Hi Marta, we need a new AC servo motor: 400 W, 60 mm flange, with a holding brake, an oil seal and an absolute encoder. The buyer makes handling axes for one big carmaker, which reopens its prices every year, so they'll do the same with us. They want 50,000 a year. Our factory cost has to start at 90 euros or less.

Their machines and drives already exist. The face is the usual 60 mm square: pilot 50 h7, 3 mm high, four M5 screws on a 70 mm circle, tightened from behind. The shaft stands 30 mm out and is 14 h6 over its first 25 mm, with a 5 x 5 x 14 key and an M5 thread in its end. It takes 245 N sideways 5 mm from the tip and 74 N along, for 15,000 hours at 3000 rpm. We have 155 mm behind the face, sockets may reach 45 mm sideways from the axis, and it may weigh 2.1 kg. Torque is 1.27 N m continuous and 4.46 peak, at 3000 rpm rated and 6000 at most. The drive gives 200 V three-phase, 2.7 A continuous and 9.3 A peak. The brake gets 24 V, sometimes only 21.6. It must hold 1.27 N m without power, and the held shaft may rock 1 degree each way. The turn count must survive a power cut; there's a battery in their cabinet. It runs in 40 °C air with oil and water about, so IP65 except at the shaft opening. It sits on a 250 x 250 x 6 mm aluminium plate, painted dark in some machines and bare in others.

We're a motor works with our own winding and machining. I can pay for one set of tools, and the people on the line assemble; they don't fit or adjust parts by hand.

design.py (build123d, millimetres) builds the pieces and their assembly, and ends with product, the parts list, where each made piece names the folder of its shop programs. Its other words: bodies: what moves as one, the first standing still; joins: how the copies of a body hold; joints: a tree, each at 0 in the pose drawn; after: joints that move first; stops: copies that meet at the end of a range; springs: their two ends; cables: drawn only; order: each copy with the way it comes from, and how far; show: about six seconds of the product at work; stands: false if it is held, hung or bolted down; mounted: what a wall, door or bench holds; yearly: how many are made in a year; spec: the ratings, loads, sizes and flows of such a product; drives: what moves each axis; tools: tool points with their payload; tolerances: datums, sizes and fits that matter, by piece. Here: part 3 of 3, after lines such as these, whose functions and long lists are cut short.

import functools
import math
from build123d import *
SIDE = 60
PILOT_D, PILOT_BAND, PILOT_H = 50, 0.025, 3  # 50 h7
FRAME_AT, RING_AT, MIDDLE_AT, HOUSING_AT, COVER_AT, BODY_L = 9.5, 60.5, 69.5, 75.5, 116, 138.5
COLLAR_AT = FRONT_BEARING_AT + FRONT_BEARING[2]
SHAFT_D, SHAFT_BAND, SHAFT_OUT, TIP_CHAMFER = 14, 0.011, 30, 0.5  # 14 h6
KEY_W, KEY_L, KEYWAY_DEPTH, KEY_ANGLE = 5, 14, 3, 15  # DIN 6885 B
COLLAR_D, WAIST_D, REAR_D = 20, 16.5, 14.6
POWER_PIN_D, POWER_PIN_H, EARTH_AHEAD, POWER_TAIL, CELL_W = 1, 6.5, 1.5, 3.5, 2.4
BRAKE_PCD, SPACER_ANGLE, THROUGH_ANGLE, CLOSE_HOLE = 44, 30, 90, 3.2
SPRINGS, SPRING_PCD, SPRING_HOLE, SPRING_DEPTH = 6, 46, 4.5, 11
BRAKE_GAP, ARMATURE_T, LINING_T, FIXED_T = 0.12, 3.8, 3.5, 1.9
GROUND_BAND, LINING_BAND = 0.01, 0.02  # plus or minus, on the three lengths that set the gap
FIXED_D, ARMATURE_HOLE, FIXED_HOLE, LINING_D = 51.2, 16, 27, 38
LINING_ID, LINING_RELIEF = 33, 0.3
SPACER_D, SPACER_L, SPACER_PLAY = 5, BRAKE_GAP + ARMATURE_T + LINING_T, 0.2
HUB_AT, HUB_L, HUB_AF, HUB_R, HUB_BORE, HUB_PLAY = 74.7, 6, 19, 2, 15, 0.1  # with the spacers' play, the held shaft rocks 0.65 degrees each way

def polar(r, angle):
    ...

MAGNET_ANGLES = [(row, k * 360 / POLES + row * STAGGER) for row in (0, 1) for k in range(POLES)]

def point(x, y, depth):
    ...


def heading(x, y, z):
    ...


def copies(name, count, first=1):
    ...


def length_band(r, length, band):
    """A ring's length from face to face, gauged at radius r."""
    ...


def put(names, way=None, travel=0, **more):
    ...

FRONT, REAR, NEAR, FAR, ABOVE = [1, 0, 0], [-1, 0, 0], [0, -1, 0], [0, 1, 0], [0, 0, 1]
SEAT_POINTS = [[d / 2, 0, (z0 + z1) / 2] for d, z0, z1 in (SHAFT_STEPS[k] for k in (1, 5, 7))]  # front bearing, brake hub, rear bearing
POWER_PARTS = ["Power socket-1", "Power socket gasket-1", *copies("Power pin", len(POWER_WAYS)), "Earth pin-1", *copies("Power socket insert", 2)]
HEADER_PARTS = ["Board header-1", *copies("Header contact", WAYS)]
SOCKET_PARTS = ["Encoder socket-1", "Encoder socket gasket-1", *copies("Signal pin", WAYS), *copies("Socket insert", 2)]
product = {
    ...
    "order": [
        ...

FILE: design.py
        {"group": "rotor", "steps": [
            put("Shaft-1"), put("Balance plate-1", REAR, 110), put("@core", REAR, 105),
            *[put(f"Magnet-{k + 1}", heading(*polar(1, angle), 0), 5) for k, (row, angle) in enumerate(MAGNET_ANGLES)],
            put("Balance plate-2", REAR, 70), put("Magnet wrap-1", in_place="wound"), put(["Front bearing inner-1", "Front bearing outer-1"], FRONT, 50)]},
        {"group": "terminal ring", "steps": [put("Terminal ring-1"), put("O-ring-1", FRONT, 5), put(POWER_PARTS, FAR, 15), put(copies("Power socket screw", 2), FAR, 12)]},
        {"group": "middle plate", "steps": [put("Middle plate-1"), put("O-ring-2", FRONT, 5), put("O-ring-3", REAR, 5), put(["Brake socket-1", *copies("Brake pin", 2)], FRONT, 10),
                                            put("Earth tag-1", FRONT, 6), put("Lock washer-1", FRONT, 6), put("Earth screw-1", FRONT, 10)]},
        {"group": "brake coil", "steps": [put("Bobbin-1"), put("Brake coil-1", in_place="wound")]},
        # the friction disc is centred on a square mandrel until the fixed plate is screwed down
        {"group": "brake", "steps": [
            put("Magnet body-1"), put("@brake coil", FRONT, 20), put("Brake plug-1", FRONT, 8), put(copies("Brake spring", SPRINGS), FRONT, 15), put(copies("Brake spacer", 3), FRONT, 18),
            put("Armature-1", FRONT, 18), put("Friction disc-1", FRONT, 14), put("Fixed plate-1", FRONT, 10), put(copies("Fixed plate screw", 3), FRONT, 24)]},
        {"group": "brake housing", "steps": [put("Brake housing-1"), put(copies("Encoder dowel", 2), REAR, 7), put("@brake", FRONT, 36), put(copies("Brake screw", 3), REAR, 32), put("O-ring-4", REAR, 15)]},
        {"group": "lamp base", "steps": [put("Encoder base-1"), put("Infrared LED-1", REAR, 10), put("Grating-1", REAR, 8)]},
        {"group": "disc", "steps": [put("Disc hub-1"), put("Code disc-1", REAR, 6), put("Turn magnet-1", REAR, 6)]},
        {"group": "board", "steps": [put("Encoder board-1"), put(HEADER_PARTS, REAR, 5)]},
        {"group": "cover", "steps": [put("Encoder cover-1"), put(SOCKET_PARTS, NEAR, 6), put(copies("Encoder socket screw", 2), NEAR, 12)]},
        put("Flange-1"), put("Flange O-ring-1", REAR, 8), put("Shim-1", REAR, 15), put("Wave washer-1", REAR, 15), put("Wave washer-2", REAR, 15), put("@rotor", REAR, 50),
        put("@wound frame", REAR, 115), put("@terminal ring", REAR, 70),
        # both plugs go on while the leads' room is open; the middle plate waits 30 mm up the shaft, turned so that its leads reach
        *[put(plug, path=[heading(POWER_TAIL + 0.5, 0, 0), heading(0, 0, 62)]) for plug in ("Phase plug-1", "Earth and brake plug-1")],
        put("@middle plate", REAR, 60), put(copies("Tie screw", 4), REAR, 75), put("Brake hub-1", REAR, 50),
        # the brake's plug makes contact before the hub meets the disc: 24 V on the power socket frees the disc, and the shaft is turned until the square enters
        put("@brake housing", REAR, 55), put(copies("Housing screw", 3), REAR, 62),
        put(["Rear bearing inner-1", "Rear bearing outer-1"], REAR, 18), put("Circlip-1", REAR, 10), put("Bearing retainer-1", REAR, 10), put(copies("Retainer screw", 3), REAR, 12),
        put("Seal carrier-1", FRONT, 40), put(["Oil seal case-1", "Oil seal lip-1"], FRONT, 40),
        put("Shield-1", REAR, 13), put("@lamp base", REAR, 13), put(copies("Base screw", 3), REAR, 18), put("@disc", REAR, 12), put("Centre screw-1", REAR, 15),
        put("@board", REAR, 8), put(copies("Board screw", 3), REAR, 10), put("Harness plug-1", ABOVE, 5),
        put("@cover", REAR, 20), put(copies("Cover screw", 4), REAR, 32),
        put("Key-1", heading(*polar(1, KEY_ANGLE), 0), 6), put("Rating label-1", ABOVE, 5), put("Serial label-1", NEAR, 5),
    ],
    "show": [{"move": {"brake": BRAKE_GAP}, "seconds": 0.4}, {"move": {"shaft": 90}, "seconds": 0.7}, {"move": {"shaft": -90}, "seconds": 0.9},
             {"move": {"shaft": 1080}, "seconds": 2.5, "steady": True}, {"move": {"shaft": 720}, "seconds": 1.1}, {"move": {"brake": 0}, "seconds": 0.4}],
    "stands": False, "mounted": ["Flange-1"],
    # the bearings keep their normal clearance on their seats, and the brake's hub stays tight on its own
    "tolerances": {"Shaft": {"datums": [SEAT_POINTS[0], [COLLAR_D / 2 - 1, 0, COLLAR_AT]],
                             "features": [*[{"at": spot, "size": "h5"} for spot in SEAT_POINTS], {"at": [-SHAFT_D / 2, 0, -SHAFT_OUT / 2], "size": "h6"}]},
                   "Flange": {"features": [{"at": [PILOT_D / 2, 0, -PILOT_H / 2], "size": "h7"}]},
                   "Brake hub": {"features": [{"at": [HUB_BORE / 2, 0, HUB_L / 2], "size": "H6"}]},
                   "Brake spacer": length_band((CLOSE_HOLE + SPACER_D) / 4, SPACER_L, GROUND_BAND),
                   "Armature": length_band(LINING_ID / 2, ARMATURE_T, GROUND_BAND),
                   "Friction disc": length_band((LINING_ID + LINING_D) / 4, LINING_T, LINING_BAND)},
    # IP65 but for the shaft's opening
    "spec": {"size": [BODY_L + SHAFT_OUT, None, SIDE], "grams": 1720, "volts": 200, "watts": 400, "ip": 65, "mates": [["Flange-1", "PCD 70"], ["Shaft-1", "M5"]],
             "loads": [{"on": "Shaft-1", "newtons": 245, "way": [0, 0, -1], "at": point(0, 0, 5 - SHAFT_OUT)}, {"on": "Shaft-1", "newtons": 74, "way": REAR, "at": point(0, 0, -SHAFT_OUT)},
                       {"joint": "shaft", "newton_metres": 4.46}]},
}
